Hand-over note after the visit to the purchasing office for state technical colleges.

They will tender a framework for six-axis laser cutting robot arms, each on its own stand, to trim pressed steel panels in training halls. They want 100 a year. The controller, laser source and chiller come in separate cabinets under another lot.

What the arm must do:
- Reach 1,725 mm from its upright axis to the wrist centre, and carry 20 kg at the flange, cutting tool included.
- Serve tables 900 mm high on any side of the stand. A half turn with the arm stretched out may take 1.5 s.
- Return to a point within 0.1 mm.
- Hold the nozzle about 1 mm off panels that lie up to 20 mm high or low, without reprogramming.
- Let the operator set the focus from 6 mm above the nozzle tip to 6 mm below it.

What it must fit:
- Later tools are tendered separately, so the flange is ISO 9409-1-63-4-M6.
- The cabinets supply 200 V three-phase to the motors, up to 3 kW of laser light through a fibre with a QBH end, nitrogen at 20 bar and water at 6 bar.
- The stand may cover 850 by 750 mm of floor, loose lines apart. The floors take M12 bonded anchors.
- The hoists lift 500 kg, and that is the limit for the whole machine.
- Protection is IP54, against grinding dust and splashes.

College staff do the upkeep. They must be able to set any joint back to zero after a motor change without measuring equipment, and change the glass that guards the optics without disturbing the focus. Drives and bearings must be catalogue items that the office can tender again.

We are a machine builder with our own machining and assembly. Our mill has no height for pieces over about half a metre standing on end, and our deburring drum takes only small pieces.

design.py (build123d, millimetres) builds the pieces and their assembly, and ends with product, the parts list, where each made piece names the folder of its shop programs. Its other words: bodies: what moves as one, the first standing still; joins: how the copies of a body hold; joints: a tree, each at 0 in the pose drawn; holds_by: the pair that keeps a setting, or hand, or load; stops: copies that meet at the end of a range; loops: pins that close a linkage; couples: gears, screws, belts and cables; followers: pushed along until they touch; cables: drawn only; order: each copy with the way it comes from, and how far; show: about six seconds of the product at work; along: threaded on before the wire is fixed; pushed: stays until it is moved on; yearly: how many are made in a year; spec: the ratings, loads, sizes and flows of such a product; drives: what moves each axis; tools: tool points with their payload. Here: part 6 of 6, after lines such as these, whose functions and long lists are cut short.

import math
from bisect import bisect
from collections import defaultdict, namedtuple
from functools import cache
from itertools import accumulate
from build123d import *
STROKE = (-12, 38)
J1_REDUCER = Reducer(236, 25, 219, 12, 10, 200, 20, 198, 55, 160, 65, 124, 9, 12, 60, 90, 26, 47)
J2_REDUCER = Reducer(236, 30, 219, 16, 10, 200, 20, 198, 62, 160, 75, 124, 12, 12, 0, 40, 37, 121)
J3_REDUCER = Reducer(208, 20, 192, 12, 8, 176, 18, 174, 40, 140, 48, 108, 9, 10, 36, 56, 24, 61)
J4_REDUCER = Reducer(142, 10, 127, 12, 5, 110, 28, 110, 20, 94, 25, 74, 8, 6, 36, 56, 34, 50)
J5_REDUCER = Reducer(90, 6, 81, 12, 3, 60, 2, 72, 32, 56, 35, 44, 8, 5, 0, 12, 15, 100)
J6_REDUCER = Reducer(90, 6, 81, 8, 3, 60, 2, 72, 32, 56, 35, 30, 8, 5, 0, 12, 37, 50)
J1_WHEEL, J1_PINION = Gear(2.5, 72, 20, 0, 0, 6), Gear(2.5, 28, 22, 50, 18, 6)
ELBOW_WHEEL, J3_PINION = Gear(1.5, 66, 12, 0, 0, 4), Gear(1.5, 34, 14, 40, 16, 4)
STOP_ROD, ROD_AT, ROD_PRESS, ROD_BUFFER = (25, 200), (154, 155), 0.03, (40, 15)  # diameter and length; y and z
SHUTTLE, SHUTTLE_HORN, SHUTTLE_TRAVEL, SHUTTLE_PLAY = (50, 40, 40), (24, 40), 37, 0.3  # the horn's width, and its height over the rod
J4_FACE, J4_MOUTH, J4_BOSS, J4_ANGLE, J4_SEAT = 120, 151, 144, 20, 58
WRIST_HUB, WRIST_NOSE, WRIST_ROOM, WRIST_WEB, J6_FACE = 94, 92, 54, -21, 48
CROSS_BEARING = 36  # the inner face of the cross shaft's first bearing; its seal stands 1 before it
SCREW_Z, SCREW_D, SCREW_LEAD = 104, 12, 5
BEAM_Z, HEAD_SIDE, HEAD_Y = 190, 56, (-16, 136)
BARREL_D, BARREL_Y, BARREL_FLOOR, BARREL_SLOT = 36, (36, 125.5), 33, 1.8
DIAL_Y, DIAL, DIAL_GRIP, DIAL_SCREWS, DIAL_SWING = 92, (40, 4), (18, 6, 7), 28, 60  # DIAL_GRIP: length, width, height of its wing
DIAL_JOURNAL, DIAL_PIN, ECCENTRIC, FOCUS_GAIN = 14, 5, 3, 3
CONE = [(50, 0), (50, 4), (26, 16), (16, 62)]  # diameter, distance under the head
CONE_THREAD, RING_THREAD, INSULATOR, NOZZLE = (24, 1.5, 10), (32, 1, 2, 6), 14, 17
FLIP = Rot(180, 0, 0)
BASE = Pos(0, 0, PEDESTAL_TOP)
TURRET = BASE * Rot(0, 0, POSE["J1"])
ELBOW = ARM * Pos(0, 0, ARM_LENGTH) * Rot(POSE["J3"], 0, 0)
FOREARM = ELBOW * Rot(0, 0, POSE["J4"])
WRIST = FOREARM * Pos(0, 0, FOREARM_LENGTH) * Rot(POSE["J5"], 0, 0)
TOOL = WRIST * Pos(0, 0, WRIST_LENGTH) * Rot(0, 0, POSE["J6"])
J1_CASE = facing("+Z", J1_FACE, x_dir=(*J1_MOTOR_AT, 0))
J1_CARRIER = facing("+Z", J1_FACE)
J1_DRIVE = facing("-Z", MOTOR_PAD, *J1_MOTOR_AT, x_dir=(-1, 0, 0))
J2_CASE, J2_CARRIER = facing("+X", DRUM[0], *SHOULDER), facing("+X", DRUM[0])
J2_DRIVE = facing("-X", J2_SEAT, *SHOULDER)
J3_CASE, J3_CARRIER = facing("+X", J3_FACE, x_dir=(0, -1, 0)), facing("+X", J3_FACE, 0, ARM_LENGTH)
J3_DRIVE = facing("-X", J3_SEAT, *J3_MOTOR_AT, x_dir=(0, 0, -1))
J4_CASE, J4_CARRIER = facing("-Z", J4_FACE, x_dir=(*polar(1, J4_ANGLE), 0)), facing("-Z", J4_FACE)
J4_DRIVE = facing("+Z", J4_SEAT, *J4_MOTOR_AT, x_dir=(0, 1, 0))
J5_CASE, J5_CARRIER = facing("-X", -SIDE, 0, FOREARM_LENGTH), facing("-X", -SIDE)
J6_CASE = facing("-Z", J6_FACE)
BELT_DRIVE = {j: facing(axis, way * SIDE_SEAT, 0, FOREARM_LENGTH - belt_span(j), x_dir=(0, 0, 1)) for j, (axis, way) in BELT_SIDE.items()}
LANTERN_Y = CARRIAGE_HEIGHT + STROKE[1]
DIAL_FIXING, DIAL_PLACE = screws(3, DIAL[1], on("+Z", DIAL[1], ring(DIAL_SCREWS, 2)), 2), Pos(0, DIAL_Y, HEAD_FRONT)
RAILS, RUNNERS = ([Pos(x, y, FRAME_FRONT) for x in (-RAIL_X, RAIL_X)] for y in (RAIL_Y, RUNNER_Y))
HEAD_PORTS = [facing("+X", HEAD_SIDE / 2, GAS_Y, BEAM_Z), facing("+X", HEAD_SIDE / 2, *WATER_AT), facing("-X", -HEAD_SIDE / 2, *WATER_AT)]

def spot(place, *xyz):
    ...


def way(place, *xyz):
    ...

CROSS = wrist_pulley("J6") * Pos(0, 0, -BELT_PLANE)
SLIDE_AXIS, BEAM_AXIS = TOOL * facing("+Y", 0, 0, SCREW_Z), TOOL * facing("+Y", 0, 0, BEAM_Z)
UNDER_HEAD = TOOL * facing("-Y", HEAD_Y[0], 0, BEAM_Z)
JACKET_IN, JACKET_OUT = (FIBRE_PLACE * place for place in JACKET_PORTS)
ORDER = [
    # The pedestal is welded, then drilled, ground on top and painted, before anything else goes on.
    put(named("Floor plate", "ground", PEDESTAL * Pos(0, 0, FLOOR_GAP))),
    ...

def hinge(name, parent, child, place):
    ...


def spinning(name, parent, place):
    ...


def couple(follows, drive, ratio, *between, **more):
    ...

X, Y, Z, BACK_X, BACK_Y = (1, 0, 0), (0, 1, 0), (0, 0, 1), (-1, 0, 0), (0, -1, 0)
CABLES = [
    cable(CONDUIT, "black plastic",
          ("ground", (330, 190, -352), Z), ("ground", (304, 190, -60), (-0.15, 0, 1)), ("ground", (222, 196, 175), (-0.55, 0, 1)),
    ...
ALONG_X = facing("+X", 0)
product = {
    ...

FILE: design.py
    "joints": [
        hinge("J1", "ground", "turret", BASE * J1_CARRIER),
        hinge("J2", "turret", "arm", TURRET * J2_CASE),
        hinge("J3", "arm", "elbow", ELBOW * J3_CASE),
        hinge("J4", "elbow", "forearm", ELBOW * Pos(0, 0, J4_FACE)),
        # The ranges are the bare arm's; with this mast and conduit the controller keeps J4 to J6 to a part of them.
        hinge("J5", "forearm", "wrist", WRIST * ALONG_X),
        hinge("J6", "wrist", "tool", WRIST * Pos(0, 0, J6_FACE)),
        {"name": "slide", "type": "slide", "on": "tool", "moves": "carriage", "at": spot(TOOL * RUNNERS[0]), "axis": way(SLIDE_AXIS), "range": list(STROKE)},
        {**hinge("dial", "carriage", "dial", TOOL * DIAL_PLACE), "range": [-DIAL_SWING, DIAL_SWING], "holds_by": [DIAL_CLAMP["put"][0], "Focus dial-1"]},
        {"name": "focus", "type": "slide", "on": "carriage", "moves": "barrel", "at": spot(BEAM_AXIS, 0, 0, DIAL_Y), "axis": way(BEAM_AXIS)},
        {"name": "shuttle", "type": "slide", "on": "ground", "moves": "shuttle", "at": spot(BASE, 0, *ROD_AT), "axis": list(X), "range": [-SHUTTLE_TRAVEL, SHUTTLE_TRAVEL]},
        spinning("J1 input", "turret", TURRET * J1_CASE),
        spinning("J1 rotor", "turret", TURRET * J1_DRIVE * FLIP),
        spinning("J2 rotor", "turret", TURRET * J2_DRIVE * FLIP),
        spinning("J3 input", "elbow", ELBOW * J3_CASE),
        spinning("J3 rotor", "elbow", ELBOW * J3_DRIVE * FLIP),
        spinning("J4 input", "elbow", ELBOW * J4_CASE * FLIP),
        spinning("J4 rotor", "elbow", ELBOW * J4_DRIVE),
        spinning("J5 input", "forearm", FOREARM * J5_CASE * FLIP),
        spinning("J5 rotor", "forearm", FOREARM * BELT_DRIVE["J5"] * FLIP),
        spinning("J6 input", "wrist", WRIST * J6_CASE * FLIP),
        spinning("cross shaft", "wrist", CROSS * Pos(0, 0, CROSS_BEARING)),  # it runs in the forearm's trunnion, on the J5 axis; its turn is counted from the wrist
        spinning("J6 rotor", "forearm", FOREARM * BELT_DRIVE["J6"]),
        spinning("ball screw", "tool", SLIDE_AXIS * Pos(0, 0, LANTERN_Y)),
    ],
    "stops": [{"joint": "slide", "at": STROKE[0], "between": ["Carriage-1", "Slide frame-1"]}, {"joint": "slide", "at": STROKE[1], "between": ["Carriage-1", "Motor lantern-1"]},
              *({"joint": "shuttle", "at": side * SHUTTLE_TRAVEL, "between": ["Stop shuttle-1", f"Rod buffer-{k}"]} for k, side in ((1, -1), (2, 1)))],
    "followers": [{"joint": "shuttle", "between": ["Stop shuttle-1", "Turret-1"], "pushed": True}],
    "loops": [{"between": ["barrel", "dial"], "type": "slot", "at": spot(TOOL, ECCENTRIC, DIAL_Y, BEAM_Z + (BARREL_D - BARREL_SLOT) / 2), "axis": way(TOOL), "along": way(TOOL, *X)}],
    "couples": [
        # Where the case is the moving link, the input turns with the joint; where the carrier is, against it, unless it has two stages, as on J2.
        *(couple(follows, joint, sense * r.ratio, f"{joint} reducer input-1", f"{joint} reducer carrier-1", unit=True) for follows, joint, sense, r in (
            ("J1 input", "J1", 1, J1_REDUCER), ("J2 rotor", "J2", 1, J2_REDUCER), ("J3 input", "J3", 1, J3_REDUCER),
            ("J4 input", "J4", -1, J4_REDUCER), ("J5 input", "J5", -1, J5_REDUCER), ("J6 input", "J6", -1, J6_REDUCER))),
        couple("J1 rotor", "J1 input", -J1_WHEEL.teeth / J1_PINION.teeth, "J1 pinion-1", "J1 wheel-1"),
        couple("J3 rotor", "J3 input", -ELBOW_WHEEL.teeth / J3_PINION.teeth, "J3 pinion-1", "Elbow wheel-1"),
        couple("J4 rotor", "J4 input", None, "Motor pulley-1", "J4 pulley-1", belt="J4 belt-1"),
        couple("J5 rotor", "J5 input", None, "Motor pulley-2", "Wrist pulley-1", belt="J5 belt-1"),
        couple("cross shaft", "J6 input", -1, "Mitre gear-2", "Mitre gear-1"),
        couple("J6 rotor", "cross shaft", None, "Motor pulley-3", "Wrist pulley-2", belt="J6 belt-1"),  # this motor also makes up for each turn of J5
        couple("ball screw", "slide", -360 / SCREW_LEAD, "Ball screw-1", "Ball nut-1", unit=True),
    ],
    # Rated: the lesser of the motor through its gearing and the reducer's own rating.
    "drives": [
        {"joint": "J1", "by": ["J1 motor-1", "J1 motor rotor-1"], "rated": 620, "peak": 1850, "speed": 190, "brake": True},
        {"joint": "J2", "by": ["J2 motor-1", "J2 motor rotor-1"], "rated": 1380, "peak": 4000, "speed": 205, "brake": True},
        {"joint": "J3", "by": ["J3 motor-1", "J3 motor rotor-1"], "rated": 455, "peak": 1350, "speed": 210, "brake": True},
        {"joint": "J4", "by": ["J4 motor-1", "J4 motor rotor-1"], "rated": 66, "peak": 200, "speed": 400, "brake": True},
        {"joint": "J5", "by": ["Wrist motor-1", "Wrist motor rotor-1"], "rated": 52, "peak": 107, "speed": 360, "brake": True},
        {"joint": "J6", "by": ["Wrist motor-2", "Wrist motor rotor-2"], "rated": 33, "peak": 73, "speed": 610, "brake": True, "with": "J5"},
        {"joint": "slide", "by": ["Slide motor-1", "Slide motor rotor-1"], "rated": 350, "peak": 1000, "speed": 250, "brake": True},
    ],
    # The mast, the slide and the head, which are drawn, take 9 kg of the arm's rated load.
    "tools": [{"on": "Tool flange-1", "at": spot(TOOL), "payload_kg": 20}],
    "cables": CABLES,
    "order": ORDER,
    "show": [
        {"move": {"J2": 38, "J3": -12, "J5": -24, "slide": 34}, "seconds": 1.2},
        {"move": {"slide": -8}, "seconds": 0.4},
        {"move": {"J1": 22, "J2": 46, "J3": -22, "J4": 25, "J5": -28, "J6": -45, "slide": 4}, "seconds": 1.2},
        {"move": {"J1": 0, "J2": 56, "J3": -42, "J4": 0, "J5": 12, "J6": 0, "slide": -4}, "seconds": 1},
        {"move": {"J1": -22, "J2": 46, "J3": -22, "J4": -25, "J5": -28, "J6": 45, "slide": 4}, "seconds": 1},
        {"move": {"slide": 34}, "seconds": 0.3},
        {"move": {"J1": 0, "J2": 0, "J3": 0, "J4": 0, "J5": 0, "J6": 0, "slide": 0}, "seconds": 1.3},
    ],
    "spec": {
        "grams": 430000,
        "volts": 200,
        "ip": 54,
        "mates": [["Tool flange-1", "PCD 63"]],
        "flows": [  # their valves stand in the cabinets
            {"of": "nitrogen", "bar": 20, "in": spot(TOOL * HEAD_PORTS[0], 16, 0, 11), "out": spot(UNDER_HEAD, 0, 0, CONE[-1][1] + INSULATOR + NOZZLE - 1), "bore": 1.4},
            {"of": "water", "bar": 6, "in": spot(TOOL * HEAD_PORTS[1], 16, 0, 11), "out": spot(TOOL * JACKET_OUT, 16, 0, 11), "bore": 2}],
    },
}
